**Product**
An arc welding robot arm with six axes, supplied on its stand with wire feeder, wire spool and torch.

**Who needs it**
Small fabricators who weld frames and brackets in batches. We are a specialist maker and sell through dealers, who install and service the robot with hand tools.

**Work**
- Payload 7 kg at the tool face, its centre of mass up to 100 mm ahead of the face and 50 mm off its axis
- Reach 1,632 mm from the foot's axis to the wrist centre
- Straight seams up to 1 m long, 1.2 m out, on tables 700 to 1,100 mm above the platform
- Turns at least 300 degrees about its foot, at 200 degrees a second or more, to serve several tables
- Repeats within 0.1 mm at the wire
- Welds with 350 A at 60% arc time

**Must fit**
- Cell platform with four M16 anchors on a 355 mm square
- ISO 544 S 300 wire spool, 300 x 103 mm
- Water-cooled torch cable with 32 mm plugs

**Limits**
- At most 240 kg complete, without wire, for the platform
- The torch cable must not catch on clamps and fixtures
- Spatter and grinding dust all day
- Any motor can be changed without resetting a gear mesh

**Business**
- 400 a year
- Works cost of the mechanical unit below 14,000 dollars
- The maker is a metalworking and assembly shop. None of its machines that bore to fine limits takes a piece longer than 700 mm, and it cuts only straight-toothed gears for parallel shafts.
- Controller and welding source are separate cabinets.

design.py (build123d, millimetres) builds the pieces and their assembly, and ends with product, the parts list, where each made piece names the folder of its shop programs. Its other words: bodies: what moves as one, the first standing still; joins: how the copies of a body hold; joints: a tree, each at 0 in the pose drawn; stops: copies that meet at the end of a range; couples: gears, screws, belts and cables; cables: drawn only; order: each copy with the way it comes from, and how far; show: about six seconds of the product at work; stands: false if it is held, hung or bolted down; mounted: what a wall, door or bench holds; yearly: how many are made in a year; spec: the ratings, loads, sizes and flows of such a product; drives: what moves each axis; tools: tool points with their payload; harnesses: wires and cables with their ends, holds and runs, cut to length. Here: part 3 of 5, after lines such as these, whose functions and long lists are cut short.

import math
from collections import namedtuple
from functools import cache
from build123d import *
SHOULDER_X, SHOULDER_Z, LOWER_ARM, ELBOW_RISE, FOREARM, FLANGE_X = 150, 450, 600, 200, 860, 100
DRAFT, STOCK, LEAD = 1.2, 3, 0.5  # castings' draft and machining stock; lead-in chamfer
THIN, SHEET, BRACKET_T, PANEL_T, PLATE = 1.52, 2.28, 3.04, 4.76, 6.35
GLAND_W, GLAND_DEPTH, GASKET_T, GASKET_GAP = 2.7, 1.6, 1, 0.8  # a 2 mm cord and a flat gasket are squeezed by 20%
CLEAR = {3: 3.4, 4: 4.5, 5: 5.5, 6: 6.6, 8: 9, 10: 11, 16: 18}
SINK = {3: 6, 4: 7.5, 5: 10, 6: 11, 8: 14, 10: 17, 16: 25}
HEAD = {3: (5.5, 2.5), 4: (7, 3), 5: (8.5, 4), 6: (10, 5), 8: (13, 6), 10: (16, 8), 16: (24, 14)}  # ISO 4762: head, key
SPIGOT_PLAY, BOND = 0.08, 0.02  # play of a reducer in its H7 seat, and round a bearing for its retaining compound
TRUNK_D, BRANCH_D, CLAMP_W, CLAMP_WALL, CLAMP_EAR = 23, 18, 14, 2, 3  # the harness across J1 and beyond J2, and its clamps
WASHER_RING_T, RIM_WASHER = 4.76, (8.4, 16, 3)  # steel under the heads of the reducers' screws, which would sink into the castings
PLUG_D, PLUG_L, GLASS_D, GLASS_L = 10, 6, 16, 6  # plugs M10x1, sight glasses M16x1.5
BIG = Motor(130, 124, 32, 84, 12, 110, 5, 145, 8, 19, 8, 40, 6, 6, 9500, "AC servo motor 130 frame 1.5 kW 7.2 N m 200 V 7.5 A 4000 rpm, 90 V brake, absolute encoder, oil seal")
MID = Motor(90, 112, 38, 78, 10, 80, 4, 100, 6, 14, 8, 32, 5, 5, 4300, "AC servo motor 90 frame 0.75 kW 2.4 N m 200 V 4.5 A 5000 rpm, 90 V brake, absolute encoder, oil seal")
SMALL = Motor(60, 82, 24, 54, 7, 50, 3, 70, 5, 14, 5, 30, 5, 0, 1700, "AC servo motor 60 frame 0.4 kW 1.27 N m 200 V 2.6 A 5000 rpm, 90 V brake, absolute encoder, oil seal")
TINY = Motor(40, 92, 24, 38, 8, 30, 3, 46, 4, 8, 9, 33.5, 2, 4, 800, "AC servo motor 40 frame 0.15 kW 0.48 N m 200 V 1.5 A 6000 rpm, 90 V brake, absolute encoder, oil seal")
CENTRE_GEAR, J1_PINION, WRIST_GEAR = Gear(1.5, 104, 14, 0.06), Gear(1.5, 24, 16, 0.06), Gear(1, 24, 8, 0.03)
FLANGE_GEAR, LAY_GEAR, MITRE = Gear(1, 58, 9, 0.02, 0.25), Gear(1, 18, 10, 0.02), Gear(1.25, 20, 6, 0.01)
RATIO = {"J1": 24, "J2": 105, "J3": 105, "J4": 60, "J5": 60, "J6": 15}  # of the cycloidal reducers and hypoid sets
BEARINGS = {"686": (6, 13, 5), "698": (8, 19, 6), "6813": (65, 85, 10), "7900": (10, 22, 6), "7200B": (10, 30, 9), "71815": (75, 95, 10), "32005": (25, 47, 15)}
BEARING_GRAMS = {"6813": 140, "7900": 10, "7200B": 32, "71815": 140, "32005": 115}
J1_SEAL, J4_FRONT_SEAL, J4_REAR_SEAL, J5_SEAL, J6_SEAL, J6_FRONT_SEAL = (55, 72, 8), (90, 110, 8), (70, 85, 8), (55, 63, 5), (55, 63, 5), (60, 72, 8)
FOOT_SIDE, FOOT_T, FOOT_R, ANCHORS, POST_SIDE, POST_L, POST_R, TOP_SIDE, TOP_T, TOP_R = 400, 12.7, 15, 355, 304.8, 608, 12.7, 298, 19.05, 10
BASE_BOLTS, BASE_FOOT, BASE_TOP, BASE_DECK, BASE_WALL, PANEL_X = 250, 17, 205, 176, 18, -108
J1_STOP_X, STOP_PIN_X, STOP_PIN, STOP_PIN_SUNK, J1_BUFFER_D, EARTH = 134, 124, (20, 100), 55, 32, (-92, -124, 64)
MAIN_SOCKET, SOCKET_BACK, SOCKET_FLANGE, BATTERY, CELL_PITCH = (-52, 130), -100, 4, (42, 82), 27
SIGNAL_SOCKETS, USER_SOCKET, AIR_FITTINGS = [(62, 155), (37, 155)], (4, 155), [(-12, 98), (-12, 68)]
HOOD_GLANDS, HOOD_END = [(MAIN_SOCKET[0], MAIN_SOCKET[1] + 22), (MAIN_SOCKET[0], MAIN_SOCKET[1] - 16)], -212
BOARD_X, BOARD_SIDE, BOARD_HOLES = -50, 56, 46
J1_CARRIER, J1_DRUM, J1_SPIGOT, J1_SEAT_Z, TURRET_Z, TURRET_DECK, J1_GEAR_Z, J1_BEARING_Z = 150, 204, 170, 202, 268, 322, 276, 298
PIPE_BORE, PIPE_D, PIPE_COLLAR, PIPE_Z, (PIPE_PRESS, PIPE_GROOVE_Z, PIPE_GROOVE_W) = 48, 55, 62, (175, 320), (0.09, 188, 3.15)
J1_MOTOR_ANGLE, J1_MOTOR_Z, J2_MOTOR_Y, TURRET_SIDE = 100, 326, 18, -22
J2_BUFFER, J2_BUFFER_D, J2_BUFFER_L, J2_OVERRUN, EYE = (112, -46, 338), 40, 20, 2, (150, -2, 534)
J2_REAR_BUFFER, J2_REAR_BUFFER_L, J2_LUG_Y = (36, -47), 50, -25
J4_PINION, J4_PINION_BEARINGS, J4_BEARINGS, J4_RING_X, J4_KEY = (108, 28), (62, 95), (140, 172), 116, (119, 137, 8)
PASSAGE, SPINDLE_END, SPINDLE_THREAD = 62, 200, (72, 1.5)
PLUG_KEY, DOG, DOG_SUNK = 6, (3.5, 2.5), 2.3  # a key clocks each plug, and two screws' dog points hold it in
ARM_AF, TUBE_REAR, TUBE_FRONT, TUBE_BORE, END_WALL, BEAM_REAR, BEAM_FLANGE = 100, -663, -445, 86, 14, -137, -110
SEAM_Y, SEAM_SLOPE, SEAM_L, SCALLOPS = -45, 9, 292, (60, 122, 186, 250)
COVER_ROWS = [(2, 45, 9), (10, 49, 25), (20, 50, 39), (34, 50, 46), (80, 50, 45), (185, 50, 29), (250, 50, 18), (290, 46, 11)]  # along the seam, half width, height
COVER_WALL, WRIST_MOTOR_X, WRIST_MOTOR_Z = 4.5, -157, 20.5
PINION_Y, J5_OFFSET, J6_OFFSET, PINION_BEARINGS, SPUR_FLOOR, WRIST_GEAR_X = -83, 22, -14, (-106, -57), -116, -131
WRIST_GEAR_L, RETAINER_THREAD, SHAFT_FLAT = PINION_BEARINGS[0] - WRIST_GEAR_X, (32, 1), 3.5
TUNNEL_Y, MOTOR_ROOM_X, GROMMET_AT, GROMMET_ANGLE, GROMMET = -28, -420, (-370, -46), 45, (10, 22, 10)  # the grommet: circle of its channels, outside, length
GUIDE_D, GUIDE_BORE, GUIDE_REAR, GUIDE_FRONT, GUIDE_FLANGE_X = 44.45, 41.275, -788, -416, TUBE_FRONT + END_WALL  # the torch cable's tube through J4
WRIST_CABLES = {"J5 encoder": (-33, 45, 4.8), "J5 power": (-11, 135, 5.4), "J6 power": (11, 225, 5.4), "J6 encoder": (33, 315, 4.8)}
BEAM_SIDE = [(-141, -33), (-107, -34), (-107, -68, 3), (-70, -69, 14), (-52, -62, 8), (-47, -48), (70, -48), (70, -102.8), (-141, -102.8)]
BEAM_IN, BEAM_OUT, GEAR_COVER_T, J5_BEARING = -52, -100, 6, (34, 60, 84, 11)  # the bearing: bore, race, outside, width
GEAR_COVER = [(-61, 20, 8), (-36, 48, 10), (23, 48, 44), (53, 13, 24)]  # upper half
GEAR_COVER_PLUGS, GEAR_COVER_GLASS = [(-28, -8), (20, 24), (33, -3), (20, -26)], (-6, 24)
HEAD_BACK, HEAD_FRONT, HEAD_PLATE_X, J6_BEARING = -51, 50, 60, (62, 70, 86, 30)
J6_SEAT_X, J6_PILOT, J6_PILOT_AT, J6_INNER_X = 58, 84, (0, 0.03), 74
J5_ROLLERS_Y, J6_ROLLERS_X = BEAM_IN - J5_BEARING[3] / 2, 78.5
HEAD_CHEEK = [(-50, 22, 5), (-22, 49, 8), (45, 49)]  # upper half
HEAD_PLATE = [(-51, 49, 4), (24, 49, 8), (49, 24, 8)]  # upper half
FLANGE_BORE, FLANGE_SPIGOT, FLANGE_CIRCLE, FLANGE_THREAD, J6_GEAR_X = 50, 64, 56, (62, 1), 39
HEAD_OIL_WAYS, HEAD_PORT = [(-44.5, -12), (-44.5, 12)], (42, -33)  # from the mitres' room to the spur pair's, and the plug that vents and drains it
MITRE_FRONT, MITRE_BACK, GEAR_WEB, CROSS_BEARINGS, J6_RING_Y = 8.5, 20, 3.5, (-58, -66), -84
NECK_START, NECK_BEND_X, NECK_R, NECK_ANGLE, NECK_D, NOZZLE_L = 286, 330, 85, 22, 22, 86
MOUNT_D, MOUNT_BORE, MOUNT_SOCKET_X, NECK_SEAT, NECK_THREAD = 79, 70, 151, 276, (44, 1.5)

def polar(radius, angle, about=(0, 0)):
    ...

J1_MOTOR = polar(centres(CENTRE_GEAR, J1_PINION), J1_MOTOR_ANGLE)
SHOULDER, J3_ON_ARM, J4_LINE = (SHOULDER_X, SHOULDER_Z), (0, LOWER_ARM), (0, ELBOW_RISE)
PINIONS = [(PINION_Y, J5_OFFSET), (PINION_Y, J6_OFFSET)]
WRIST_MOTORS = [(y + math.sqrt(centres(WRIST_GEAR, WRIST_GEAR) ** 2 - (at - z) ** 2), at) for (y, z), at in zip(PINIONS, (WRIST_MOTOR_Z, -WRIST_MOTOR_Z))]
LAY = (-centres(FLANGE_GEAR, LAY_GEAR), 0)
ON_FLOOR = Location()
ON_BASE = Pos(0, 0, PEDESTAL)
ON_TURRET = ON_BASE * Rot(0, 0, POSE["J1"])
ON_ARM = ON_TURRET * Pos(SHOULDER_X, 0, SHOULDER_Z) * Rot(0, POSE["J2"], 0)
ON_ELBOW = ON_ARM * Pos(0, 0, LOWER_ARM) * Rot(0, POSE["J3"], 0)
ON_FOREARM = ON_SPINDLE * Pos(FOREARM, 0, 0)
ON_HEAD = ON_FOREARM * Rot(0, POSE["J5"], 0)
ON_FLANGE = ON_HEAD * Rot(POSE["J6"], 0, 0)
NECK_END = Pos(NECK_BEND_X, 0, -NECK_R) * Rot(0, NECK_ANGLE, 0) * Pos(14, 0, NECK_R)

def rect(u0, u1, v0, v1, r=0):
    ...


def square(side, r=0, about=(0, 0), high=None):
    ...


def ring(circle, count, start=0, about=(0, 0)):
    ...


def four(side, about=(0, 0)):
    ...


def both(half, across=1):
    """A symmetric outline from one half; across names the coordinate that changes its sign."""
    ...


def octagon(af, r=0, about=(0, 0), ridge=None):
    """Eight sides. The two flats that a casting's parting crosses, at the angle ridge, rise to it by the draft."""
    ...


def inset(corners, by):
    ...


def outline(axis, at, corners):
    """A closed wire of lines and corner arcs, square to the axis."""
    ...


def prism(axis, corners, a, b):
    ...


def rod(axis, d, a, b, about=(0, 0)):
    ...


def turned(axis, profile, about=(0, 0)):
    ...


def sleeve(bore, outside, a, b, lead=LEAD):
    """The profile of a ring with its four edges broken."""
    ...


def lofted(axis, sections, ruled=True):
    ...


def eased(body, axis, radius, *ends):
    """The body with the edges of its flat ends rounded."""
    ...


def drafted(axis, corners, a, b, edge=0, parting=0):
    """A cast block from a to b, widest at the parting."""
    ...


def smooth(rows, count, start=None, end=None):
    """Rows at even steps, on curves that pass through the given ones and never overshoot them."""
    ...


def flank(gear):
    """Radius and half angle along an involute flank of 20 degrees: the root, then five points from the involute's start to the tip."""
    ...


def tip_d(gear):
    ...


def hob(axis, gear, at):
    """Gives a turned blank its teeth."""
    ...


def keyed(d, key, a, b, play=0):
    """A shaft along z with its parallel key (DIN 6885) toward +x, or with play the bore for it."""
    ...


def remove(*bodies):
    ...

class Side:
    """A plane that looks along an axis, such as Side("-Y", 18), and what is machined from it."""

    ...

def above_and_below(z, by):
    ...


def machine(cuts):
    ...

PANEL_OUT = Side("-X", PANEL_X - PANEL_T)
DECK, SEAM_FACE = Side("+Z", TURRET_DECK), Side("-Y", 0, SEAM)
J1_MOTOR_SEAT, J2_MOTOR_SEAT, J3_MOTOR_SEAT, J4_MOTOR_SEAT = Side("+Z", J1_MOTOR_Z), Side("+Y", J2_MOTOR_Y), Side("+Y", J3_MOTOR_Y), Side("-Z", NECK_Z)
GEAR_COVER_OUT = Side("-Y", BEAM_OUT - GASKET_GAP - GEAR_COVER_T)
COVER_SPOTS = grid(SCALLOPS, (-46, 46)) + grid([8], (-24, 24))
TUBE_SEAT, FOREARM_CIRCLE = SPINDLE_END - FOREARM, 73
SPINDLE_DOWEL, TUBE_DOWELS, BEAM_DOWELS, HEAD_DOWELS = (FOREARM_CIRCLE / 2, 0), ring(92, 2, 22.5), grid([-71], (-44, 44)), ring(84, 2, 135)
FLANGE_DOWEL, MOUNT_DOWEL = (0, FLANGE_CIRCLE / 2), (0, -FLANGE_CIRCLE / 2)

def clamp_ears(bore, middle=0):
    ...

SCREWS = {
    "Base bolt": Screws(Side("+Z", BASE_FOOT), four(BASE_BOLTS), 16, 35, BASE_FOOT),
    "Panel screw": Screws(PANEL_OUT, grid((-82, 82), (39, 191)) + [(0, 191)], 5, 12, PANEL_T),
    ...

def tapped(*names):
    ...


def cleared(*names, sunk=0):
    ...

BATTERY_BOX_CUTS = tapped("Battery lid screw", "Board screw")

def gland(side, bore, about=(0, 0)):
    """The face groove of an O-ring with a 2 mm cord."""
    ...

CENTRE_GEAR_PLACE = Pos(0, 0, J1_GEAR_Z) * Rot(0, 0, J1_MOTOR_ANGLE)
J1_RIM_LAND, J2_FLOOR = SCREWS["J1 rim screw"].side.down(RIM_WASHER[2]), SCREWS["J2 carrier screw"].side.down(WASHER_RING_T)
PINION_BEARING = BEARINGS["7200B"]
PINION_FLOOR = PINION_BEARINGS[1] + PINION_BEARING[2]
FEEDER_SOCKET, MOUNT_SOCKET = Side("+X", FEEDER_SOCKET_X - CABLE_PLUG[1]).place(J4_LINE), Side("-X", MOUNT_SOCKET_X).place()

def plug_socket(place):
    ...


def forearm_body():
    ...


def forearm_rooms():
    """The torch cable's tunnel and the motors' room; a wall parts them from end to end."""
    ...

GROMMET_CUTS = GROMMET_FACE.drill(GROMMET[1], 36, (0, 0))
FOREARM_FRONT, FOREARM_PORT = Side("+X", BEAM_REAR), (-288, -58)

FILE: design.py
FOREARM_CUTS = [
    *Side("-X", TUBE_FRONT).face(rect(-130, 130, -130, 130)), *Side("-X", TUBE_FRONT).bore(PASSAGE, 48), *Side("+X", GUIDE_FLANGE_X).back_face(83, PASSAGE),
    *SCREWS["Forearm screw"].clear_from_behind(), *SCREWS["Guide screw"].clear_from_behind(), *Side("-X", TUBE_FRONT).ream(4.02, 7, *TUBE_DOWELS),
    *FOREARM_FRONT.face(rect(-180, 50, -130, 130)), *FOREARM_FRONT.seat(TINY.spigot, 23, *WRIST_MOTORS), *Side("-X", WRIST_MOTOR_X).back_face(50, TINY.spigot, *WRIST_MOTORS),
    *FOREARM_FRONT.bore(SINK[4], 7, *SCREWS["Wrist motor screw"].spots), *cleared("Wrist motor screw"),
    *SCREWS["Beam outer screw"].side.spot(9.5, 10, *SCREWS["Beam outer screw"].spots), *SCREWS["Beam outer screw"].clear_from_behind(), *GROMMET_CUTS,
    *tapped("Beam screw"), *FOREARM_FRONT.ream(3.98, 6, *BEAM_DOWELS),
    *SEAM_FACE.face(rect(-80, SEAM_L, -130, 130), 14), *tapped("Motor cover screw"),
    *Side("-Z", -ARM_AF / 2).port(13, FOREARM_PORT),
]


def make_forearm():
    with BuildPart() as forearm:
        add(forearm_body())
        remove(*forearm_rooms())
        machine(FOREARM_CUTS)
    return forearm.part


def make_grommet():
    circle, d, length = GROMMET
    with BuildPart() as grommet:
        add(turned("Z", [(0, -length), (d - 1, -length), (d + 0.3, 2 - length), (d + 0.3, 0), (d + 4, 0), (d + 4, 2), (0, 2)]))
        remove(*[rod("Z", bore, -length, 2, polar(circle / 2, angle)) for _, angle, bore in WRIST_CABLES.values()])
    return grommet.part


def make_guide_tube():  # parts the torch cable from the wrist motors' cables
    with BuildPart() as tube:
        with BuildSketch(Plane.YZ.offset(GUIDE_REAR)):
            Circle(GUIDE_D / 2)
            Circle(GUIDE_BORE / 2, mode=Mode.SUBTRACT)
        extrude(amount=GUIDE_FRONT - GUIDE_REAR)
    return tube.part


def make_guide_flange():  # open on the side where the motors' cables pass
    with BuildPart() as flange:
        with BuildSketch(Plane.YZ.offset(GUIDE_FLANGE_X)):
            Circle(41.3)
            Circle(GUIDE_D / 2 + 0.05, mode=Mode.SUBTRACT)
            with Locations((-10, 0)):
                Rectangle(40, 90, align=(Align.MAX, Align.CENTER), mode=Mode.SUBTRACT)
            with PolarLocations(FOREARM_CIRCLE / 2 + 5, 4, 45):  # clear of the forearm's screws
                SlotOverall(20, 10, mode=Mode.SUBTRACT)
        extrude(amount=BRACKET_T)
        machine(cleared("Guide screw"))
    return flange.part


def make_guide_bush():
    with BuildPart() as bush:
        add(eased(turned("Z", [c[:2] for c in rect(GUIDE_BORE - 2, GUIDE_D, 0, 3)]), "Z", 1.2, 3))
        add(turned("Z", [(GUIDE_BORE - 2, 0), (GUIDE_BORE + 0.08, 0), (GUIDE_BORE + 0.08, -7.5), (GUIDE_BORE - 0.3, -8), (GUIDE_BORE - 0.9, -8)]))
    return bush.part


def make_motor_cover_gasket():
    with BuildPart() as gasket:
        with BuildSketch():
            add(Face(outline("Z", 0, both([(2, 44), (11, 49.6), (258, 49.6), (SEAM_L - 2, 46)])[::-1])))
            add(Face(outline("Z", 0, rect(27, SEAM_L - 9, -42, 42, 4))), mode=Mode.SUBTRACT)
            with Locations(*COVER_SPOTS):
                Circle(2.1, mode=Mode.SUBTRACT)
        extrude(amount=GASKET_T)
    return gasket.part


def cover_section(half, high, below):
    bevel = min(16, 0.55 * high)
    return both([(below, half + 0.03 * below), (bevel - high, half - 0.03 * (high - bevel), 0.6 * bevel), (-high, half - 1.1 * bevel - 2, 0.8 * bevel)])


def scallop(x, z, wall=0):
    """The recess for one of the cover's screws, open to the nearest side."""
    corners = rect(x - 7, x + 7, *sorted((z - math.copysign(5, z), 2 * z)), 6) if x in SCALLOPS else rect(x - 30, x + 5, z - 6, z + 6, 5)
    return lofted("Y", [(10 if wall else -5, inset(corners, 1 - wall if wall else 0)), (-60, inset(corners, -wall - 4))])


@cache
def motor_cover_body():
    with BuildPart() as body:
        add(lofted("X", [(x, cover_section(half, high, 6)) for x, half, high in smooth(COVER_ROWS, 5, end=44) + smooth(COVER_ROWS, 11, 60)], ruled=False))
        add(drafted("Y", rect(COVER_ROWS[0][0] + 0.2, COVER_ROWS[-1][0] - 0.2, -70, 70), -60, STOCK, parting=STOCK), mode=Mode.INTERSECT)
        remove(*[scallop(*s) for s in COVER_SPOTS])
    return body.part


@cache
def motor_cover_room():
    with BuildPart() as room:
        add(lofted("X", [(x, cover_section(half - COVER_WALL - 1, high - COVER_WALL - 0.5, 8)) for x, half, high in smooth(COVER_ROWS, 8, 24, 282)], ruled=False))
        remove(*[scallop(*s, COVER_WALL) for s in COVER_SPOTS if s[0] in SCALLOPS])
    return room.part


MOTOR_COVER_CUTS = Side("+Y", 0).face(rect(-80, 380, -130, 130)) + Side("+Y", 0).drill(CLEAR[4], 4.5, *COVER_SPOTS) + Side("-Y", -4).spot(9, 3, *COVER_SPOTS)


def make_motor_cover():
    with BuildPart() as cover:
        add(motor_cover_body())
        remove(motor_cover_room())
        machine(MOTOR_COVER_CUTS)
    return cover.part


# ================================================================ wrist
def beam_plan(rear, side, nose):
    return both([(BEAM_REAR - 10, rear), (-34, side), (24, side, 44), (nose, 14, 24)])


@cache
def wrist_beam_body():
    with BuildPart() as body:
        add(lofted("Y", [(-25, beam_plan(50, 50, 58)), (-82, beam_plan(50, 50, 58)), (-89, beam_plan(47, 49.8, 57)), (-99, beam_plan(37, 49, 54)), (-104, beam_plan(26, 46, 51))]))
        add(drafted("Z", BEAM_SIDE, -55, 55), mode=Mode.INTERSECT)
        add(drafted("Z", rect(-115, -45, -80, -63), -30, 38, 3))  # keel round the pinions' bearings
        add(drafted("Z", [(-115, -80), (-115, -50), (-102, -50, 4), (-84, -66), (-84, -80)], -8, 14, 2))
    return body.part


@cache
def wrist_beam_room():
    return turned("Y", [(0, -44), (56, -44), (56, -72), (74, -72), (74, -108), (0, -108)])


BEAM_BACK, BEAM_INSIDE, BEAM_OUTSIDE = Side("-X", BEAM_REAR), Side("+Y", BEAM_IN), Side("-Y", BEAM_OUT)
HYPOID_ROOM, HYPOID_FLOOR, SPUR_ROOM, PINION_FACE = 80, Side("-Y", -69), rect(-86, -44, -36.5, 36.5, 14), Side("-X", SPUR_FLOOR)
WRIST_BEAM_CUTS = [
    *BEAM_BACK.face(rect(-180, 50, -130, 130)), *BEAM_BACK.pocket(SPUR_ROOM, SPUR_FLOOR - BEAM_REAR), *BEAM_BACK.bore(RETAINER_THREAD[0] + 0.6, SPUR_FLOOR - BEAM_REAR, *PINIONS),
    *PINION_FACE.threaded_bore(*RETAINER_THREAD, 7.5, *PINIONS), *PINION_FACE.down(9.5).seat(PINION_BEARING[1] + BOND, PINION_FLOOR - SPUR_FLOOR - 9.5, *PINIONS, lead=0.4),
    *Side("-X", PINION_FLOOR).bore(24, 1.5, *PINIONS), *Side("-X", PINION_FLOOR).bore(18, 25, *PINIONS),
    *SCREWS["Beam screw"].clear_from_behind(), *BEAM_BACK.ream(4.02, 7, *BEAM_DOWELS), *tapped("Beam outer screw"),
    *BEAM_INSIDE.face(rect(-95, 140, -130, 130), 5), *BEAM_INSIDE.seat(J5_BEARING[2], J5_BEARING[3]), *BEAM_INSIDE.down(J5_BEARING[3]).bore(J5_BEARING[1] + 1, 10), *SCREWS["J5 bearing screw"].tapped(8),
    *[cut for z in (-49, 49) for cut in Side("+Y", -32).pocket(rect(BEAM_FLANGE, BEAM_FLANGE + 16, z - 19, z + 19, 7), 34)],
    *BEAM_OUTSIDE.face(both([(-63, 20.5, 25), (23, 117), (140, 117)]), 6), *BEAM_OUTSIDE.bore(HYPOID_ROOM, HYPOID_FLOOR.at - BEAM_OUT), *HYPOID_FLOOR.seat(*J5_SEAL[1:], lead=0.3), *tapped("Gear cover screw"),
]


def make_wrist_beam():
    with BuildPart() as beam:
        add(wrist_beam_body())
        remove(wrist_beam_room())
        machine(WRIST_BEAM_CUTS)
    return beam.part


GEAR_COVER_PLATE = (both(GEAR_COVER), GEAR_COVER_OUT.at, BEAM_OUT - GASKET_GAP)
GEAR_COVER_CUTS = [*cleared("Gear cover screw", sunk=3.5), *GEAR_COVER_OUT.port(12, *GEAR_COVER_PLUGS), *GEAR_COVER_OUT.tap(GLASS_D, 10, GEAR_COVER_GLASS, pitch=1.5)]


def make_gear_cover():
    with BuildPart() as cover:
        add(prism("Y", *GEAR_COVER_PLATE))
        machine(GEAR_COVER_CUTS)
    return cover.part


def make_gear_cover_gasket():
    with BuildPart() as gasket:
        with BuildSketch():
            add(Face(outline("Z", 0, both(GEAR_COVER)[::-1])))
            Circle(HYPOID_ROOM / 2, mode=Mode.SUBTRACT)
            with Locations(*SCREWS["Gear cover screw"].spots):
                Circle(2.1, mode=Mode.SUBTRACT)
        extrude(amount=GASKET_T)
    return gasket.part


WRIST_GEAR_BLANK = [(TINY.shaft + 0.6, 0), (tip_d(WRIST_GEAR) - 0.6, 0), (tip_d(WRIST_GEAR), 0.3), (tip_d(WRIST_GEAR), WRIST_GEAR.width), (15, WRIST_GEAR.width), (15, WRIST_GEAR_L - 2),
                    (12.6, WRIST_GEAR_L), (TINY.shaft + 0.6, WRIST_GEAR_L), (TINY.shaft, WRIST_GEAR_L - 0.3), (TINY.shaft, 0.3)]


def make_wrist_gear():
    with BuildPart() as gear:
        add(turned("Z", WRIST_GEAR_BLANK))
        remove(keyed(TINY.shaft, TINY.key, 0, WRIST_GEAR_L, 0.2))
        hob("Z", WRIST_GEAR, 0)
    return gear.part


RETAINER_L = PINION_BEARINGS[0] - SPUR_FLOOR
RETAINER = [(23.6, 0), (29, 0), (29.6, 0.3), (29.6, 3), (RETAINER_THREAD[0], 4), (RETAINER_THREAD[0], RETAINER_L - 0.6), (RETAINER_THREAD[0] - 1.2, RETAINER_L), (21.6, RETAINER_L), (21, RETAINER_L - 0.3), (21, 1.3)]
RETAINER_CUTS = Side("+Z", RETAINER_L).drill(2.5, 4, *ring(26, 4))  # for a pin spanner


def make_pinion_retainer():  # clamps a pinion's pair of bearings, back to back, on the floor of their bore
    with BuildPart() as retainer:
        add(turned("Z", RETAINER))
        machine(RETAINER_CUTS)
    return retainer.part


PINION_END_CUTS = Side("-Z", 0.5).tap(4, 10, (0, 0))


def make_wrist_pinion(head, start, tip):  # from the spur gear's rear face
    journal, collar = WRIST_GEAR_L + 0.5, PINION_FLOOR - WRIST_GEAR_X
    with BuildPart() as pinion:
        add(turned("Z", [(0, journal), (9, journal), (10, journal + LEAD), (10, collar), (15, collar), (15, collar + 4), (max(head, 11) - 1, collar + 7), (head, start - WRIST_GEAR_X),
                         (head - 2, tip - WRIST_GEAR_X), (0, tip - WRIST_GEAR_X)]))
        add([rod("Z", TINY.shaft, 0.5, journal), keyed(TINY.shaft, TINY.key, 2, 22)])
        machine(PINION_END_CUTS)
    return pinion.part


def make_j5_ring_gear():  # hypoid teeth
    seat, spigot, track = BEARINGS["7900"][1] + BOND, J5_BEARING[0], J5_SEAL[0]
    near, far = CROSS_BEARINGS
    with BuildPart() as gear:
        add(turned("Y", [(29, -49.2), (spigot - 1, -49.2), (spigot, -49.7), (spigot, -63), (track - 1, -63), (track, -64), (track, -70), (78, -70), (78, -75.8), (57, -76.6), (53, -70.2), (28, -70.2),
                         (28, far - 6), (seat, far - 6), (seat, far), (19, far), (19, near - 6), (seat, near - 6), (seat, near), (24, near + 1), (24, -54), (29, -51.5)]))
        machine(cleared("Head screw", sunk=5))
    return gear.part


def flatted(a, b):
    """The bore for the end of an 8 mm shaft along z, with its flat toward +x; retaining compound fills the play."""
    return rod("Z", 8 + BOND, a, b) - prism("Z", rect(SHAFT_FLAT + BOND / 2, 6, -5, 5), a, b)


COUNTERSINK = [(0, -1), (8.96, -1), (8.96, 0), (4.5, 2.23), (4.5, 5), (0, 5)]  # ISO 10642 M4

def make_j6_ring_gear():  # from its hub's outer face
    with BuildPart() as gear:
        add(turned("Z", [(0, 0), (15, 0), (15, 7.5), (31, 7.5), (31, 5.6), (46, 6.3), (46, 13), (30, 13), (30, 11.2), (13.6, 11.2), (13.6, 12), (0, 12)]))
        remove(flatted(GEAR_WEB, 12), turned("Z", COUNTERSINK))
    return gear.part


def make_mitre_gear():  # about the apex of its pitch cone
    pitch = MITRE.module * MITRE.teeth / 2
    cone = pitch * math.sqrt(2)
    side = [((r - cone) / math.sqrt(2), a * math.sqrt(2)) for r, a in flank(MITRE._replace(teeth=MITRE.teeth * math.sqrt(2)))]
    heel = [Vector(*polar(pitch + out, way * angle), pitch - out) for way in (-1, 1) for out, angle in ([(-1.4 * MITRE.module, side[0][1])] + side[-5:])[::-way]]
    heel = [p * (2 * pitch / (p.X + p.Z)) for p in heel]  # on the plane that touches the back cone
    tooth = Solid.make_loft([Wire.make_polygon([p * share for p in heel]) for share in (1 - MITRE.width / cone, 1)], True)
    with BuildPart() as gear:
        add(turned("Z", [(0, MITRE_FRONT), (14.1, MITRE_FRONT), (22.6, 13.6), (19.8, 15), (18, 15), (18, MITRE_BACK - 2), (11.4, MITRE_BACK), (0, MITRE_BACK)]))
        add([tooth.rotate(Axis.Z, 360 * k / MITRE.teeth) for k in range(MITRE.teeth)])
        remove(flatted(MITRE_FRONT + GEAR_WEB, MITRE_BACK), turned("Z", [(d, z + MITRE_FRONT) for d, z in COUNTERSINK]))
    return gear.part


# Both shafts are measured from the mitre gears' apex.
SHAFT_START, CROSS_L = MITRE_FRONT + GEAR_WEB + 0.2, LAY[0] - J6_RING_Y - GEAR_WEB - 0.2
CROSS_STEPS = (MITRE_BACK + 0.5, MITRE_BACK + 6, LAY[0] - CROSS_BEARINGS[1], LAY[0] - CROSS_BEARINGS[1] + 5.5)
CROSS_SHAFT = [(0, SHAFT_START), (7.4, SHAFT_START), (8, SHAFT_START + 0.3), *[(d, at) for at, pair in zip(CROSS_STEPS, ((8, 10), (10, 13), (13, 10), (10, 8))) for d in pair],
               (8, CROSS_L - 0.3), (7.4, CROSS_L), (0, CROSS_L)]
MITRE_END_CUTS = [*Side("-Z", SHAFT_START).tap(4, 7.5, (0, 0)), *Side("+X", SHAFT_FLAT).face(rect(-20, 20, -10, MITRE_BACK), 1.5)]
CROSS_SHAFT_CUTS = [*MITRE_END_CUTS, *Side("+Z", CROSS_L).tap(4, 7.5, (0, 0)), *Side("+X", SHAFT_FLAT).face(rect(-20, 20, CROSS_STEPS[3] + 0.5, 65), 1.5)]
LAY_SHAFT = [(0, SHAFT_START), (7.4, SHAFT_START), (8, SHAFT_START + 0.3), (8, MITRE_BACK + 6), (9.8, MITRE_BACK + 6), (9.8, J6_GEAR_X), (tip_d(LAY_GEAR), J6_GEAR_X), (tip_d(LAY_GEAR), J6_GEAR_X + LAY_GEAR.width),
             (8, J6_GEAR_X + LAY_GEAR.width), (8, HEAD_FRONT), (6, HEAD_FRONT), (6, HEAD_FRONT + 4.5), (5.4, HEAD_FRONT + 4.8), (0, HEAD_FRONT + 4.8)]


def make_cross_shaft():
    with BuildPart() as shaft:
        add(turned("Z", CROSS_SHAFT))
        machine(CROSS_SHAFT_CUTS)
    return shaft.part


def make_lay_shaft():
    with BuildPart() as shaft:
        add(turned("Z", LAY_SHAFT))
        machine(MITRE_END_CUTS)
        hob("Z", LAY_GEAR, J6_GEAR_X)
    return shaft.part


def rollers(axis, race, at, play=0):
    """The crossed rollers, as one ring on the inner race, or with play their track in the outer"""
    return turned(axis, [(race - 1, at - 2.5 - play), (race + 4 + 2 * play, at), (race - 1, at + 2.5 + play)])


def make_j5_bearing_outer():
    with BuildPart() as race:
        add(turned("Y", sleeve(J5_BEARING[1] + 0.2, J5_BEARING[2], BEAM_IN - J5_BEARING[3], BEAM_IN)))
        remove(rollers("Y", J5_BEARING[1], J5_ROLLERS_Y, 0.1))
        machine(cleared("J5 bearing screw", sunk=5))
    return race.part


J5_INNER_FACES, J5_O_RING = (Side("-Y", BEAM_IN - J5_BEARING[3]), Side("+Y", HEAD_BACK)), 50


def make_j5_bearing_inner():
    with BuildPart() as race:
        add(turned("Y", sleeve(*J5_BEARING[:2], BEAM_IN - J5_BEARING[3], HEAD_BACK)))
        add(rollers("Y", J5_BEARING[1], J5_ROLLERS_Y))
        remove(*[gland(face, J5_O_RING) for face in J5_INNER_FACES])
        machine(cleared("Head screw"))
    return race.part


@cache
def wrist_head_body():
    back = HEAD_BACK - STOCK
    with BuildPart() as body:
        add(drafted("Y", rect(28, HEAD_FRONT + 4.5, -50, 50, 4), back, 49, parting=back))
        add(prism("X", both([(back - 5, 60), (12, 60), (48, 24, 8)]), 20, 60), mode=Mode.INTERSECT)
        remove(prism("Z", [(20, 12), (38, 14, 3), (40, 60), (20, 60)], -60, 60) - rod("X", J6_SEAL[1] + 10, 10, 60))  # leaves a ring round the seal
        add(drafted("Y", both(HEAD_CHEEK), back, -24, 2, back))
        add(drafted("Y", rect(-26, 25, -20, 20, 8), back, -20, 2, back))  # over the mitre gears
        for z in (-35, 35):  # ribs beside the torch cable
            add(drafted("Y", rect(-26, 36, z - 7, z + 7, 2), back, 0, parting=back) - prism("Z", [(-30, -25), (40, -10), (40, 10), (-30, 10)], -60, 60))
    return body.part


HEAD_FACE, HEAD_TAIL, HEAD_SEAT, HEAD_FLANK = Side("+X", HEAD_FRONT), Side("-X", -48), Side("-Y", HEAD_BACK), Side("-Z", -47.5)
J6_SEAL_FLOOR = HEAD_FACE.down(12 + J6_SEAL[2])
WRIST_HEAD_CUTS = [
    *HEAD_SEAT.face(square(260), 4), *HEAD_SEAT.pocket(both([(-18, 14.5, 13), (MITRE_BACK - 1, 14.5, 7)]), 27), *HEAD_SEAT.seat(J5_BEARING[0], 2), *tapped("Head screw"),
    *HEAD_FACE.face(square(260)), *HEAD_FACE.bore(J6_SEAL[1] + 2, 12), *HEAD_FACE.down(12).seat(*J6_SEAL[1:], lead=0.3), *J6_SEAL_FLOOR.bore(J6_SEAL[0] + 1, 5.5),
    *HEAD_FACE.pocket(square(22, 4.5, LAY, 33), 11.5), *HEAD_FACE.down(11.5).bore(10.5, 17, LAY),
    *HEAD_FACE.down(11.5).drill(4, 24, *HEAD_OIL_WAYS), *HEAD_FLANK.spot(13, 4, HEAD_PORT), *HEAD_FLANK.port(33, HEAD_PORT),
    *HEAD_TAIL.spot(24, 3, LAY), *HEAD_TAIL.seat(21, 48 + MITRE_BACK - 1, LAY), *Side("-X", MITRE_BACK - 1).seat(BEARINGS["698"][1] + BOND, 7, LAY, lead=0),
    *Side("-X", MITRE_BACK + BEARINGS["698"][2]).bore(15, 1, LAY),  # only the outer ring bears on the seat's floor
    *tapped("Head plate screw"), *HEAD_FACE.ream(3.98, 6, *HEAD_DOWELS),
]


def make_wrist_head():
    with BuildPart() as head:
        add(wrist_head_body())
        machine(WRIST_HEAD_CUTS)
    return head.part


HEAD_PLATE_BLANK = (both(HEAD_PLATE), HEAD_FRONT, HEAD_PLATE_X)
HEAD_PLATE_CUTS = [*Side("+X", HEAD_PLATE_X).bore(61, 10.5), *Side("+X", HEAD_PLATE_X).seat(J6_PILOT, HEAD_PLATE_X - J6_SEAT_X, J6_PILOT_AT, lead=0.3),
                   *HEAD_FACE.behind().seat(BEARINGS["686"][1] + BOND, 5, LAY, lead=0.3), *HEAD_FACE.behind().down(5).bore(10, 1, LAY), *HEAD_FACE.behind().ream(4.01, 4.3, *HEAD_DOWELS),
                   *cleared("Head plate screw", sunk=5), *SCREWS["J6 bearing screw"].tapped(9)]


def make_head_plate():
    with BuildPart() as plate:
        add(prism("X", *HEAD_PLATE_BLANK))
        machine(HEAD_PLATE_CUTS)
    return plate.part


def make_j6_bearing_outer():
    _, race, outside, width = J6_BEARING
    with BuildPart() as housing:
        add(turned("X", sleeve(race + 0.2, outside, HEAD_PLATE_X + 0.2, J6_SEAT_X + width, 0.3)))
        add(turned("X", sleeve(race + 4, outside + 1.4, HEAD_PLATE_X + 0.2, HEAD_PLATE_X + 4)))
        add(turned("X", sleeve(race, J6_PILOT, J6_SEAT_X, HEAD_PLATE_X + 1, 0.3), J6_PILOT_AT))
        remove(rollers("X", race, J6_ROLLERS_X, 0.1))
        machine(Side("-X", J6_SEAT_X).seat(J6_FRONT_SEAL[1], J6_FRONT_SEAL[2] + 1, lead=0.3) + cleared("J6 bearing screw") + SCREWS["J6 bearing screw"].side.spot(7.6, 7, *SCREWS["J6 bearing screw"].spots))
    return housing.part


def make_j6_bearing_inner():
    with BuildPart() as race:
        add(turned("X", sleeve(*J6_BEARING[:2], J6_INNER_X, 88.5, 0.3)))
        add(rollers("X", J6_BEARING[1], J6_ROLLERS_X))
    return race.part


FLANGE_TRACK = (61, J6_SEAT_X + J6_FRONT_SEAL[2] + 1)  # the front seal runs here, and keeps the oil from the bearing
FLANGE_LEAD = (57, FLANGE_TRACK[0] - 3)  # the cone that opens the seal's lip; the teeth lie 0.25 under its track
FLANGE = [(FLANGE_BORE + 1, 32), (J6_SEAL[0] - 1, 32), (J6_SEAL[0], 33.5), (J6_SEAL[0], J6_GEAR_X + 0.5), (tip_d(FLANGE_GEAR), J6_GEAR_X + 0.5), (tip_d(FLANGE_GEAR), J6_GEAR_X + 9.5), (55, J6_GEAR_X + 9.5),
          (55, FLANGE_LEAD[1]), FLANGE_LEAD, *[(J6_FRONT_SEAL[0], x) for x in FLANGE_TRACK], (62, FLANGE_TRACK[1] + 1),
          (62, 88.5), (72, 88.5), (72, 91.5), (FLANGE_SPIGOT, 91.5), (FLANGE_SPIGOT, FLANGE_X - LEAD), (FLANGE_SPIGOT - 1, FLANGE_X), (FLANGE_BORE + 0.6, FLANGE_X), (FLANGE_BORE, FLANGE_X - 0.3), (FLANGE_BORE, 32.5)]
FLANGE_CUTS = tapped("Adapter screw") + Side("+X", FLANGE_X).ream(2.98, 4, FLANGE_DOWEL)


def make_flange():  # tool face: 64 spigot, 50 bore, eight M4 and a dowel on a circle of 56
    with BuildPart() as flange:
        add(turned("X", FLANGE))
        machine(FLANGE_CUTS)
        hob("X", FLANGE_GEAR, J6_GEAR_X + 0.5)
    return flange.part


# ================================================================ torch
ADAPTER_END = 114
TORCH_ADAPTER = [(FLANGE_SPIGOT + 1, 94), (79, 94), (80, 94.5), (80, 102), (MOUNT_BORE - 0.04, 102), (MOUNT_BORE - 0.04, ADAPTER_END - 1), (68, ADAPTER_END), (44, ADAPTER_END), (44, FLANGE_X),
                 (FLANGE_SPIGOT + 0.04, FLANGE_X), (FLANGE_SPIGOT + 0.04, 94.5)]
ADAPTER_CUTS = [*cleared("Adapter screw", sunk=8), *Side("+X", ADAPTER_END).ream(3.02, ADAPTER_END - FLANGE_X + 1, FLANGE_DOWEL), *Side("+X", ADAPTER_END).ream(2.98, 4, MOUNT_DOWEL)]
MOUNT_PARTS = {
    "sleeve": [(MOUNT_BORE + 1, 102), (MOUNT_D, 102), (MOUNT_D, 133), (44, 133), (44, ADAPTER_END + 1), (MOUNT_BORE, ADAPTER_END + 1), (MOUNT_BORE, 102.5)],
    "ring": [(0, 133), (80, 133), (80, 142), (0, 142)],
    "body": [(0, 142), (77, 142), (75, 192), (77, 194), (77, 203), (73, 206), (0, 206)],
    "holder": [(0, 206), (66, 206), (63, 231), (0, 231)],
    "head": [(0, 231), (63, 231), (63, 244), (56, 247), (NECK_THREAD[0], 247), (NECK_THREAD[0], NECK_SEAT), (NECK_D + 1, NECK_SEAT), (NECK_D + 0.03, NECK_SEAT - LEAD), (NECK_D + 0.03, 246), (0, 246)],
}
MOUNT_CLAMP = (137.5, 0)
MOUNT_CUTS = {"sleeve": Side("-X", ADAPTER_END + 1).ream(3.02, 4, MOUNT_DOWEL), "ring": [cut for side in above_and_below(0, 40) for cut in side.tap(5, 25, MOUNT_CLAMP)],
              "head": [cut for k in range(4) for cut in Side("+Z", 31.5, Rot(90 * k, 0, 0)).drill(4, 4, (238, 0))]}  # holes for a hook spanner


def make_torch_adapter():
    with BuildPart() as adapter:
        add(turned("X", TORCH_ADAPTER))
        machine(ADAPTER_CUTS + tapped("Mount screw"))
    return adapter.part


def neck_key(end, play=0):
    return prism("X", rect(-2.5 - play, 2.5 + play, 9, 13 + 10 * play), 252, end)


def make_mount_part(name):
    with BuildPart() as part:
        add(turned("X", MOUNT_PARTS[name]))
        remove(rod("X", 8, MOUNT_SOCKET_X, NECK_START), plug_socket(MOUNT_SOCKET), neck_key(NECK_SEAT, 0.01))
        remove(*[turned("Z", COUNTERSINK).moved(place * Rot(180, 0, 0)) for place in SCREWS["Mount screw"].places()])
        machine(MOUNT_CUTS.get(name, []))
    return part.part


def make_neck_nut():
    with BuildPart() as nut:
        add(turned("X", [(NECK_THREAD[0], 248), (55, 248), (56, 249), (56, 272), (58, 274), (58, 283), (54, NECK_START), (31.2, NECK_START), (31.2, NECK_SEAT + 5), (NECK_THREAD[0], NECK_SEAT + 5)]))
        remove(*[rod("X", 12, 247, 271, spot) for spot in ring(66, 12)])  # flutes for the hand
    return nut.part


def make_torch_neck():
    with BuildPart() as neck:
        add(turned("X", [(8, 247), (NECK_D - 2, 247), (NECK_D, 248), (NECK_D, NECK_SEAT), (40, NECK_SEAT), (40, NECK_SEAT + 5), (31, NECK_SEAT + 5), (30, 310), (26, 310), (26, 323), (28, 323), (NECK_D, 328),
                         (NECK_D, NECK_BEND_X), (8, NECK_BEND_X)]))
        add(neck_key(NECK_SEAT - 3))
        with BuildSketch(Plane.YZ.offset(NECK_BEND_X)):
            Circle(NECK_D / 2)
            Circle(4, mode=Mode.SUBTRACT)
        revolve(axis=Axis((NECK_BEND_X, 0, -NECK_R), (0, 1, 0)), revolution_arc=NECK_ANGLE)
        add(turned("X", [(8, -14), (NECK_D, -14), (NECK_D, -4), (26, 0), (20, 0), (20, 16), (13, 18), (13, 50), (6, 50), (6, 38), (8, 36)]).moved(NECK_END))
        remove(rod("Y", 2.5, -10, 10, (28, 0)).moved(NECK_END))  # gas ports
    return neck.part


def make_gas_nozzle():
    with BuildPart() as nozzle:
        add(turned("X", [(20, 0), (27, 0), (28, 1), (28, 20), (29.5, 21), (29.5, 31), (26, 33), (26, 58), (21, NOZZLE_L), (16, NOZZLE_L), (20, 58)]))
        remove(*[prism("X", square(20, 0, (y, 0)), 6, 20) for y in (-23, 23)])  # spanner flats
    return nozzle.part


def make_contact_tip():
    with BuildPart() as tip:
        add(turned("X", [(1.2, 42), (6, 42), (6, 50), (9, 50), (9, 74), (5, NOZZLE_L - 2), (1.2, NOZZLE_L - 2)]))
    return tip.part


# ================================================================ servo motors: the flange's face on z = 0, the shaft toward +z, the sockets toward +x, but TINY's toward -z
def motor_end_cuts(motor):
    return Side("+Z", motor.reach).tap(motor.end_screw, 2.7 * motor.end_screw, (0, 0)) if motor.end_screw else []


def motor_flange_cuts(motor):
    face, spots = Side("+Z", 0), ring(motor.circle, 4, 45)
    return face.tap(motor.screw, motor.flange, *spots, drilled=motor.flange + 0.1) if motor is TINY else face.bore(CLEAR[motor.screw], motor.flange, *spots)


def motor_sockets(motor):
    """Where the power plug and the encoder plug stand."""
    if motor is TINY:
        return [Pos(x, 0, -motor.length - motor.cap - 7) * Rot(180, 0, 0) for x in (-8, 8)]
    return [Pos(motor.side / 2 + 4, 0, -0.76 * motor.length) * Rot(0, 90, 0), Pos(motor.cap_side / 2 + 3, 0, -motor.length - 0.55 * motor.cap) * Rot(0, 90, 0)]


def make_stator(motor):
    side, length = motor.side, motor.length
    with BuildPart() as stator:
        with BuildSketch():
            RectangleRounded(side, side, 0.09 * side)
        extrude(amount=-motor.flange)
        with BuildSketch():
            Rectangle(side, side)
            Rectangle(0.97 * side, 0.97 * side, rotation=45, mode=Mode.INTERSECT)
        extrude(amount=-length)
        add(turned("Z", [(0, 0), (motor.spigot, 0), (motor.spigot, motor.pilot - LEAD), (motor.spigot - 1, motor.pilot), (0, motor.pilot)]))
        if motor is not TINY:
            add(prism("Z", square(0.2 * side + 10, 3), -6, 0).moved(motor_sockets(motor)[0]))
            remove(rod("Z", 12, -6, 0).moved(motor_sockets(motor)[0]))
        remove(gland(Side("+Z", 0), motor.spigot + 3))
        remove(rod("Z", motor.shaft + 4.1, -length, motor.pilot), rod("Z", 0.5 * side + 1, -0.66 * length, -0.14 * length), rod("Z", 0.76 * side, -length, -0.76 * length))
        machine(motor_flange_cuts(motor))
    return stator.part


def make_rotor(motor):
    with BuildPart() as rotor:
        add([rod("Z", motor.shaft + 4, -motor.length - 4, motor.shoulder), rod("Z", 0.5 * motor.side, -0.66 * motor.length + 0.2, -0.14 * motor.length - 0.2)])
        add([rod("Z", motor.shaft, 0, motor.reach), keyed(motor.shaft, motor.key, motor.shoulder + 4, motor.reach - 2)])
        add(rod("Z", 0.5 * motor.cap_side, -motor.length - 6, -motor.length - 4))  # the encoder's disc
        machine(motor_end_cuts(motor))
    return rotor.part


def make_brake(motor):
    with BuildPart() as brake:
        add(turned("Z", sleeve(motor.shaft + 4.2, 0.76 * motor.side, -motor.length, -0.76 * motor.length)))
    return brake.part


def make_encoder(motor):
    front, back = -motor.length, -motor.length - motor.cap
    with BuildPart() as cap:
        add(prism("Z", octagon(0.97 * motor.side, 2), front, front - 0.2 * motor.cap))
        add(eased(prism("Z", octagon(motor.cap_side, 4), front, back), "Z", 2.5, back))
        if motor is TINY:
            add([prism("Z", square(10, 1, high=13), -7, 0).moved(mouth) for mouth in motor_sockets(motor)])
            remove(*[prism("Z", square(7.4, high=10.4), -6.5, 0).moved(mouth) for mouth in motor_sockets(motor)])
        else:
            add(prism("Z", square(0.4 * motor.cap + 8, 2), -6, 0).moved(motor_sockets(motor)[1]))
            remove(rod("Z", 12, -6, 0).moved(motor_sockets(motor)[1]))
            for spot in ring(0.8 * motor.cap_side, 4, 45):  # the cap's sunk screws
                remove(turned("Z", [(0, back), (7, back), (7, back + 3), (5.5, back + 3), (5.5, back + 0.5), (2.5, back + 0.5), (2.5, back + 2), (0, back + 2)], spot))
        remove(rod("Z", 0.7 * motor.cap_side, front, back + 6))
    return cap.part


POWER_PLUG, SMALL_PLUG = (26, 30, 30), (16, 13, 18)  # diameter, height of the outlet, its length


def make_angle_plug(d, high, long):
    with BuildPart() as plug:
        add(turned("Z", [(0, -6), (12, -6), (12, 0), (d + 2, 0), (d + 2, 0.35 * high), (d, 0.4 * high), (d, high + 0.35 * d), (0.7 * d, high + 0.5 * d), (0, high + 0.5 * d)]))
        add(turned("X", [(0, 0), (0.66 * d, 0), (0.66 * d, long - 7), (0.8 * d, long - 7), (0.8 * d, long - 1), (0.6 * d, long), (0, long)], (0, high)))
    return plug.part


# ================================================================ standard parts
@cache
def make_screw(standard, d, length):
    across, key = HEAD[d]
    head = {"ISO4762": [(d, 0), (across, 0), (across, 0.9 * d), (across - 0.2 * d, d), (0, d)],
            "ISO7380": [(d, 0), (1.85 * d, 0), (1.85 * d, 0.1 * d), (1.5 * d, 0.36 * d), (0.9 * d, 0.55 * d), (0, 0.55 * d)],
            "ISO10642": [(d, -0.62 * d), (2.24 * d, 0), (0, 0)]}[standard]
    with BuildPart() as screw:
        add(turned("Z", [(0, -length), (d - 0.8, -length), (d, 0.4 - length), *head]))
        with BuildSketch(Plane.XY.offset(head[-1][1])):
            RegularPolygon((key if standard == "ISO4762" else 0.65 * d) / 2, 6, major_radius=False)
        extrude(amount=-(0.55 if standard == "ISO4762" else 0.35) * d, mode=Mode.SUBTRACT)
    return screw.part


def make_set_screw(length):  # ISO 4028 M5
    with BuildPart() as screw:
        add(turned("Z", [(0, 0), (5, 0), (5, DOG[1] - length), (DOG[0], DOG[1] - length), (DOG[0], -length), (0, -length)]))
        with BuildSketch():
            RegularPolygon(1.25, 6, major_radius=False)
        extrude(amount=-3, mode=Mode.SUBTRACT)
    return screw.part


def screw_of(name):
    return make_screw(SCREWS[name].standard, SCREWS[name].d, SCREWS[name].length)


@cache
def make_ring(bore, outside, width, lead=0.3):
    with BuildPart() as part:
        add(turned("Z", sleeve(bore, outside, 0, width, lead)))
    return part.part


def raceway(size, play=0):
    """The rollers' cone of a taper roller bearing; its large end is toward +z."""
    bore, outside, width = BEARINGS[size]
    return turned("Z", [(0, 0), (bore + 0.35 * (outside - bore) + play, 0), (bore + 0.75 * (outside - bore) + play, width), (0, width)])


def make_inner_ring(size):
    bore, outside, width = BEARINGS[size]
    return make_ring(bore, outside, width) & raceway(size) if size[0] == "3" else make_ring(bore, bore + 0.32 * (outside - bore), width, 0.15)


def make_outer_ring(size):
    bore, outside, width = BEARINGS[size]
    return make_ring(bore, outside, width) - raceway(size, 0.04) if size[0] == "3" else make_ring(bore + 0.32 * (outside - bore) + 0.2, outside, width)


def make_lip_seal(bore, outside, width):
    middle = (bore + outside) / 2
    with BuildPart() as seal:
        add(turned("Z", [(bore + 2, 0), (outside, 0), (outside, width), (middle + 2, width), (middle + 2, 0.35 * width), (middle - 1, 0.35 * width), (middle - 1, 0.85 * width), (bore + 1, 0.85 * width), (bore, 0.6 * width)]))
    return seal.part


def make_o_ring(bore):
    with BuildPart() as seal:
        Torus(bore / 2 + 1, 1)
    return seal.part


def make_pin(d, length):
    with BuildPart() as pin:
        Cylinder(d / 2, length, align=(Align.CENTER, Align.CENTER, Align.MIN))
        chamfer(pin.edges().filter_by(GeomType.CIRCLE), 0.4)
    return pin.part


def make_cable_clamp(bore):  # its two halves and their liner are drawn as one
    middle, ears = bore / 2 + CLAMP_WALL, clamp_ears(bore)
    with BuildPart() as clamp:
        add(prism("Z", rect(-CLAMP_W / 2, CLAMP_W / 2, ears[0] - 3.8, ears[1] + 3.8, 3), 0, CLAMP_EAR))
        add(prism("X", [(-middle, 0), (middle, 0), (middle, 2 * middle, middle - 0.5), (-middle, 2 * middle, middle - 0.5)], -CLAMP_W / 2, CLAMP_W / 2))
        remove(rod("X", bore, -CLAMP_W, CLAMP_W, (0, middle)), *[rod("Z", CLEAR[4], 0, CLAMP_EAR, (0, y)) for y in ears])
    return clamp.part


def make_oil_plug():
    with BuildPart() as plug:
        add(rod("Z", PLUG_D, -PLUG_L, 0.5))
        with BuildSketch(Plane.XY.offset(0.5)):
            RegularPolygon(2.5, 6, major_radius=False)
        extrude(amount=-4, mode=Mode.SUBTRACT)
    return plug.part


def make_sight_glass():
    with BuildPart() as glass:
        add(turned("Z", [(0, -1), (11, -1), (11, -GLASS_L), (GLASS_D, -GLASS_L), (GLASS_D, 0), (22, 0), (22, 1.5), (20, 2.5), (14, 2.5), (13, 1), (0, 1)]))
    return glass.part


def make_buffer(d, high):
    with BuildPart() as buffer:
        add(eased(rod("Z", d, 0, high), "Z", 1.5, high))
        add(rod("Z", 10, -12, 0))
    return buffer.part


def make_lifting_eye():  # DIN 580 M10
    with BuildPart() as eye:
        add(turned("Z", [(0, -17), (10, -17), (10, 0), (25, 0), (25, 4), (16, 9), (0, 9)]))
        with Locations((0, 0, 24)):
            Torus(17.5, 5, rotation=(90, 0, 0))
    return eye.part


# ================================================================ what is made and what is bought, and where each copy sits
FRAMES = {"floor": ON_FLOOR, "base": ON_BASE, "turret": ON_TURRET, "lower arm": ON_ARM, "elbow": ON_ELBOW, "forearm": ON_FOREARM, "head": ON_HEAD, "flange": ON_FLANGE,
          "J1 input": ON_TURRET, "J1 rotor": ON_TURRET, "J2 rotor": ON_TURRET, "J3 rotor": ON_ELBOW, "J4 rotor": ON_ELBOW, "J5 pinion": ON_FOREARM, "J5 rotor": ON_FOREARM,
          "J6 lay shaft": ON_HEAD, "J6 cross shaft": ON_HEAD, "J6 pinion": ON_FOREARM, "J6 rotor": ON_FOREARM, "door": ON_ELBOW, "latch": ON_ELBOW}
PIECES, PLACES, BODIES = {}, {}, {body: [] for body in list(FRAMES)[1:]}
YELLOW, GREY, DARK, BLACK, BLACKENED = "#e6c212 paint", "#62667a paint", "#20202f paint", "#18181a paint", "blackened steel"
CAST, PLATE_AL, MILD, DC01, GEAR_STEEL, SHAFT_STEEL = "aluminium A356", "aluminium 6061-T6", "mild steel S235", "steel DC01", "case-hardening steel 16MnCr5", "alloy steel 42CrMo4"
STRONG = "structural steel S355"
# The aluminium castings are of temper T6; the foundry's solution treatment and ageing aren't among their steps
HERE, AT_SHOULDER, AT_J3, AT_SPINDLE = Location(), Pos(SHOULDER_X, 0, SHOULDER_Z), Pos(0, 0, LOWER_ARM), Pos(-FOREARM, 0, 0)


def xyz(vector):
    return [round(n, 5) for n in vector]


def where(frame, *spot):
    return xyz((frame * Pos(*spot)).position)


def way(frame, *direction):
    return xyz(((frame * Pos(*direction)).position - frame.position).normalized())


def thread(male, d, pitch, start, end):
    return {"male": male, "d": d, "pitch": pitch, "from": list(start), "to": list(end)}


def threads(cuts):
    return [thread(False, c.d, c.pitch, where(c.place, 0, 0, 0), where(c.place, 0, 0, -c.depth)) for c in cuts if c.kind in ("tap", "thread")]


def fit(name, entry, body, places):
    PIECES[name] = entry
    for place in places or [HERE]:
        PLACES.setdefault(name, []).append(FRAMES[body] * place)
        BODIES["base" if body == "floor" else body].append(f"{name}-{len(PLACES[name])}")


def made(name, material, finish, body, *places, **more):
    fit(name, {"folder": name.lower().replace(" ", "_"), "material": material, "finish": finish, **more}, body, places)


def bought(name, what, finish, grams, body, *places, **more):
    fit(name, {"bought": what, "finish": finish, **({"grams": grams} if grams else {}), **{k: v for k, v in more.items() if v}}, body, places)


def bearing(name, size, inner_body, outer_body, *places):
    bore, outside, width = BEARINGS[size]
    kind, grams = {"3": "taper roller", "6": "deep groove ball", "7": "angular contact ball"}[size[0]], BEARING_GRAMS.get(size, 0)
    what = f"{kind} bearing {size}, {bore} x {outside} x {width}" if grams else f"BEARING {size}"
    bought(f"{name} inner ring", what, "steel", round(0.36 * grams), inner_body, *[FRAMES[inner_body].inverse() * FRAMES[outer_body] * place for place in places])
    bought(f"{name} outer ring", what, "steel", round(0.64 * grams), outer_body, *places)


def lip_seal(name, size, body, place):
    bought(name, "radial shaft seal {} x {} x {} NBR".format(*size), "black rubber", round(size[0] * size[2] / 20), body, place, material="rubber NBR")


def o_ring(name, bore, body, *faces):
    bought(name, f"ORING {bore}x2", "black rubber", 0, body, *[face * Pos(0, 0, -GLAND_DEPTH / 2) for face in faces], material="rubber NBR")


MESH = [math.degrees(math.atan2(m[1] - p[1], m[0] - p[0])) for p, m in zip(PINIONS, WRIST_MOTORS)]
# Motor, its link, its seat, the turn of its sockets and of its key, and the turn of its two plugs.
AXES = {"J1": (BIG, "turret", J1_MOTOR_SEAT.behind().place(J1_MOTOR), 180, -J1_MOTOR_ANGLE - 180 / J1_PINION.teeth, (135, 90)),
        "J2": (BIG, "turret", J2_MOTOR_SEAT.behind().place(SHOULDER), -90, 0, (-90, -90)),
        "J3": (MID, "elbow", J3_MOTOR_SEAT.behind().place(), 90, 0, (-70, -90)),
        "J4": (SMALL, "elbow", J4_MOTOR_SEAT.behind().place(J4_PINION), 90, 0, (180, 120)),
        "J5": (TINY, "forearm", Side("+X", WRIST_MOTOR_X).place(WRIST_MOTORS[0]), 0, MESH[0] + 180 / WRIST_GEAR.teeth, ()),
        "J6": (TINY, "forearm", Side("+X", WRIST_MOTOR_X).place(WRIST_MOTORS[1]), 0, MESH[1] + 180 / WRIST_GEAR.teeth, ())}
SHAFTS, OUTLETS = {}, {}

for axis, (motor, link, seat, sockets, key, plugs) in AXES.items():
    housing, SHAFTS[axis] = seat * Rot(0, 0, sockets), seat * Rot(0, 0, key)
    bought(f"{axis} motor stator", motor.name, BLACK, round(0.62 * motor.grams), link, housing, threads=threads(motor_flange_cuts(motor)))
    bought(f"{axis} motor rotor", motor.name, "steel", round(0.21 * motor.grams), f"{axis} rotor", SHAFTS[axis], threads=threads(motor_end_cuts(motor)))
    bought(f"{axis} motor brake", motor.name, "steel", round(0.13 * motor.grams), link, housing)
    bought(f"{axis} motor encoder", motor.name, "#c42a2a plastic", round(0.04 * motor.grams), link, housing)
    o_ring(f"{axis} motor O-ring", motor.spigot + 3, link, seat)
    for kind, socket, turn in zip(("power", "encoder"), motor_sockets(motor), plugs):
        size = POWER_PLUG if (motor, kind) == (BIG, "power") else SMALL_PLUG
        bought(f"{axis} {kind} plug", f"keyed angle plug {'M23' if size == POWER_PLUG else 'M17' if kind == 'power' else 'M12'}, 6 poles, {kind}", "black plastic", 3 * size[0], link, housing * socket * Rot(0, 0, turn))
        OUTLETS[axis, kind] = PLACES[f"{axis} {kind} plug"][0] * Pos(size[2], 0, size[1])

made("Pedestal foot", MILD, DARK, "floor")
made("Pedestal post", MILD, DARK, "floor", Pos(0, 0, FOOT_T))
made("Pedestal top", MILD, DARK, "base")
made("Base", "cast iron", GREY, "base")
made("Connector panel", DC01, "#3c3d42 paint", "base")
made("Base tie bracket", DC01, "zinc steel", "base")
bought("Main socket", "heavy-duty bulkhead housing 16 B with a modular crimp insert: three power modules of 3 x 40 A and 9 x 10 A, 400 V, and a screened signal module of 16 poles", GREY, 380, "base")
bought("Main plug", "heavy-duty hood 16 B of the controller's cables, with two glands", GREY, 420, "base")
bought("Main plug gland", PIECES["Main plug"]["bought"], "chrome", 45, "base", *[Side("-X", HOOD_END + 20).place(s) for s in HOOD_GLANDS])
for name, what, finish, d, spots in (("Signal socket", "round bulkhead socket M16 for a camera or sensor, blanked, with nut", "chrome", 16, SIGNAL_SOCKETS),
                                     ("User socket", "round bulkhead socket M25, 24 poles, blanked, with nut", "black plastic", 25, [USER_SOCKET]),
                                     ("Air fitting", "bulkhead air fitting M14, blanked, with nut", "brass", 14, AIR_FITTINGS)):
    bought(name, what, finish, 2 * d, "base", *[PANEL_OUT.place(s) for s in spots], threads=[thread(True, d, 1, (0, 0, 0), (0, 0, -10))])
    bought(f"{name} nut", f"lock nut M{d}x1", finish, 5, "base", *[Side("+X", PANEL_X).place(s) for s in spots], threads=[thread(False, d, 1, (0, 0, 0), (0, 0, 4))])
bought("Battery box", "panel battery holder for four C cells, 6 V", "black plastic", 90, "base", material="ABS", threads=threads(BATTERY_BOX_CUTS))
bought("Battery lid", "lid of the battery holder, with its bridging contacts", "black plastic", 18, "base", material="ABS")
bought("Cell", "alkaline cell LR14, 1.5 V", "#2a3038 paint", 65, "base", *[(PANEL_OUT.down(42) if k % 2 else PANEL_OUT.down(-8).behind()).place(s) for k, s in enumerate(four(CELL_PITCH, BATTERY))])
made("Backup board", "FR4", "green", "base", Side("+X", BOARD_X).place(BATTERY))
bought("J1 stop pin", "hardened dowel pin ISO 8734 20 m6 x 100", "steel", 245, "base", Pos(STOP_PIN_X, 0, BASE_TOP - STOP_PIN_SUNK))
bought("J1 buffer", "urethane bush 20 x 32 x 45, 95 Shore A", "black rubber", 26, "base", Pos(STOP_PIN_X, 0, BASE_TOP))
made("Cable pipe", "steel C45", BLACKENED, "base")
bought("Pipe bush", "push-in insulating end bush for a 51 mm conduit", "black plastic", 6, "base", Side("-Z", PIPE_Z[0]).place(), Pos(0, 0, PIPE_Z[1]), material="PA6")
o_ring("Pipe O-ring", PIPE_D - 4, "base", Pos(0, 0, PIPE_GROOVE_Z + (PIPE_GROOVE_W + GLAND_DEPTH) / 2))

J1_UNIT = f"hollow cycloidal reducer 204 x 70, ratio {RATIO['J1']}, 600 N m, with its main bearings and seal"
bought("J1 reducer carrier", J1_UNIT, "steel", 6600, "base")
bought("J1 reducer case", J1_UNIT, BLACK, 6700, "turret", threads=threads(tapped("J1 rim screw")))
bought("J1 reducer input", J1_UNIT, "steel", 1000, "J1 input", threads=threads(tapped("Centre gear screw")))
o_ring("J1 carrier O-ring", J1_CARRIER - 15, "base", Side("-Z", J1_SEAT_Z).place())
o_ring("J1 case O-ring", 173, "turret", Side("+Z", TURRET_Z).place())
made("Centre gear", GEAR_STEEL, "steel", "J1 input", CENTRE_GEAR_PLACE)
bearing("Centre bearing", "6813", "J1 input", "turret", Pos(0, 0, J1_BEARING_Z))
lip_seal("J1 seal", J1_SEAL, "turret", Side("-Z", J1_BEARING_Z + 20).place())
made("J1 pinion", GEAR_STEEL, "steel", "J1 rotor", SHAFTS["J1"] * Pos(0, 0, J1_MOTOR_Z - J1_GEAR_Z) * Rot(180, 0, 0))
bought("J1 pinion washer", "shaft end washer 6.4 x 24 x 2.5", "steel", 8, "J1 rotor", Pos(*J1_MOTOR, J1_GEAR_Z + 7))
made("Turret", CAST, YELLOW, "turret")
bought("J1 rim washer", "hardened washer {} x {} x {}, 45 HRC".format(*RIM_WASHER), BLACKENED, 3, "turret", *map(J1_RIM_LAND.place, SCREWS["J1 rim screw"].spots))
made("J2 washer ring", STRONG, BLACKENED, "turret")
made("J1 stop block", STRONG, YELLOW, "turret")
made("Turret tie bracket", DC01, YELLOW, "turret")
made("Spool bracket", STRONG, YELLOW, "turret")
bought("Spool case", "spool case with braked hub for a 300 mm wire spool", "#1e2022 plastic", 2400, "turret", threads=threads(tapped("Spool case screw")))
bought("Lifting eye", "eye bolt DIN 580 M10", "zinc steel", 110, "turret", Pos(*EYE), threads=[thread(True, 10, 1.5, (0, 0, 0), (0, 0, -17))])
for name, length, place in (("J2 buffer", J2_BUFFER_L, Side("+X", J2_BUFFER[0]).place(J2_BUFFER[1:])), ("J2 rear buffer", J2_REAR_BUFFER_L, DECK.place(J2_REAR_BUFFER))):
    bought(name, f"urethane stop buffer {J2_BUFFER_D} x {length}, 95 Shore A, with an M10 stud", "black rubber", 30 + 1.5 * length, "turret", place, threads=[thread(True, 10, 1.5, (0, 0, 0), (0, 0, -12))])
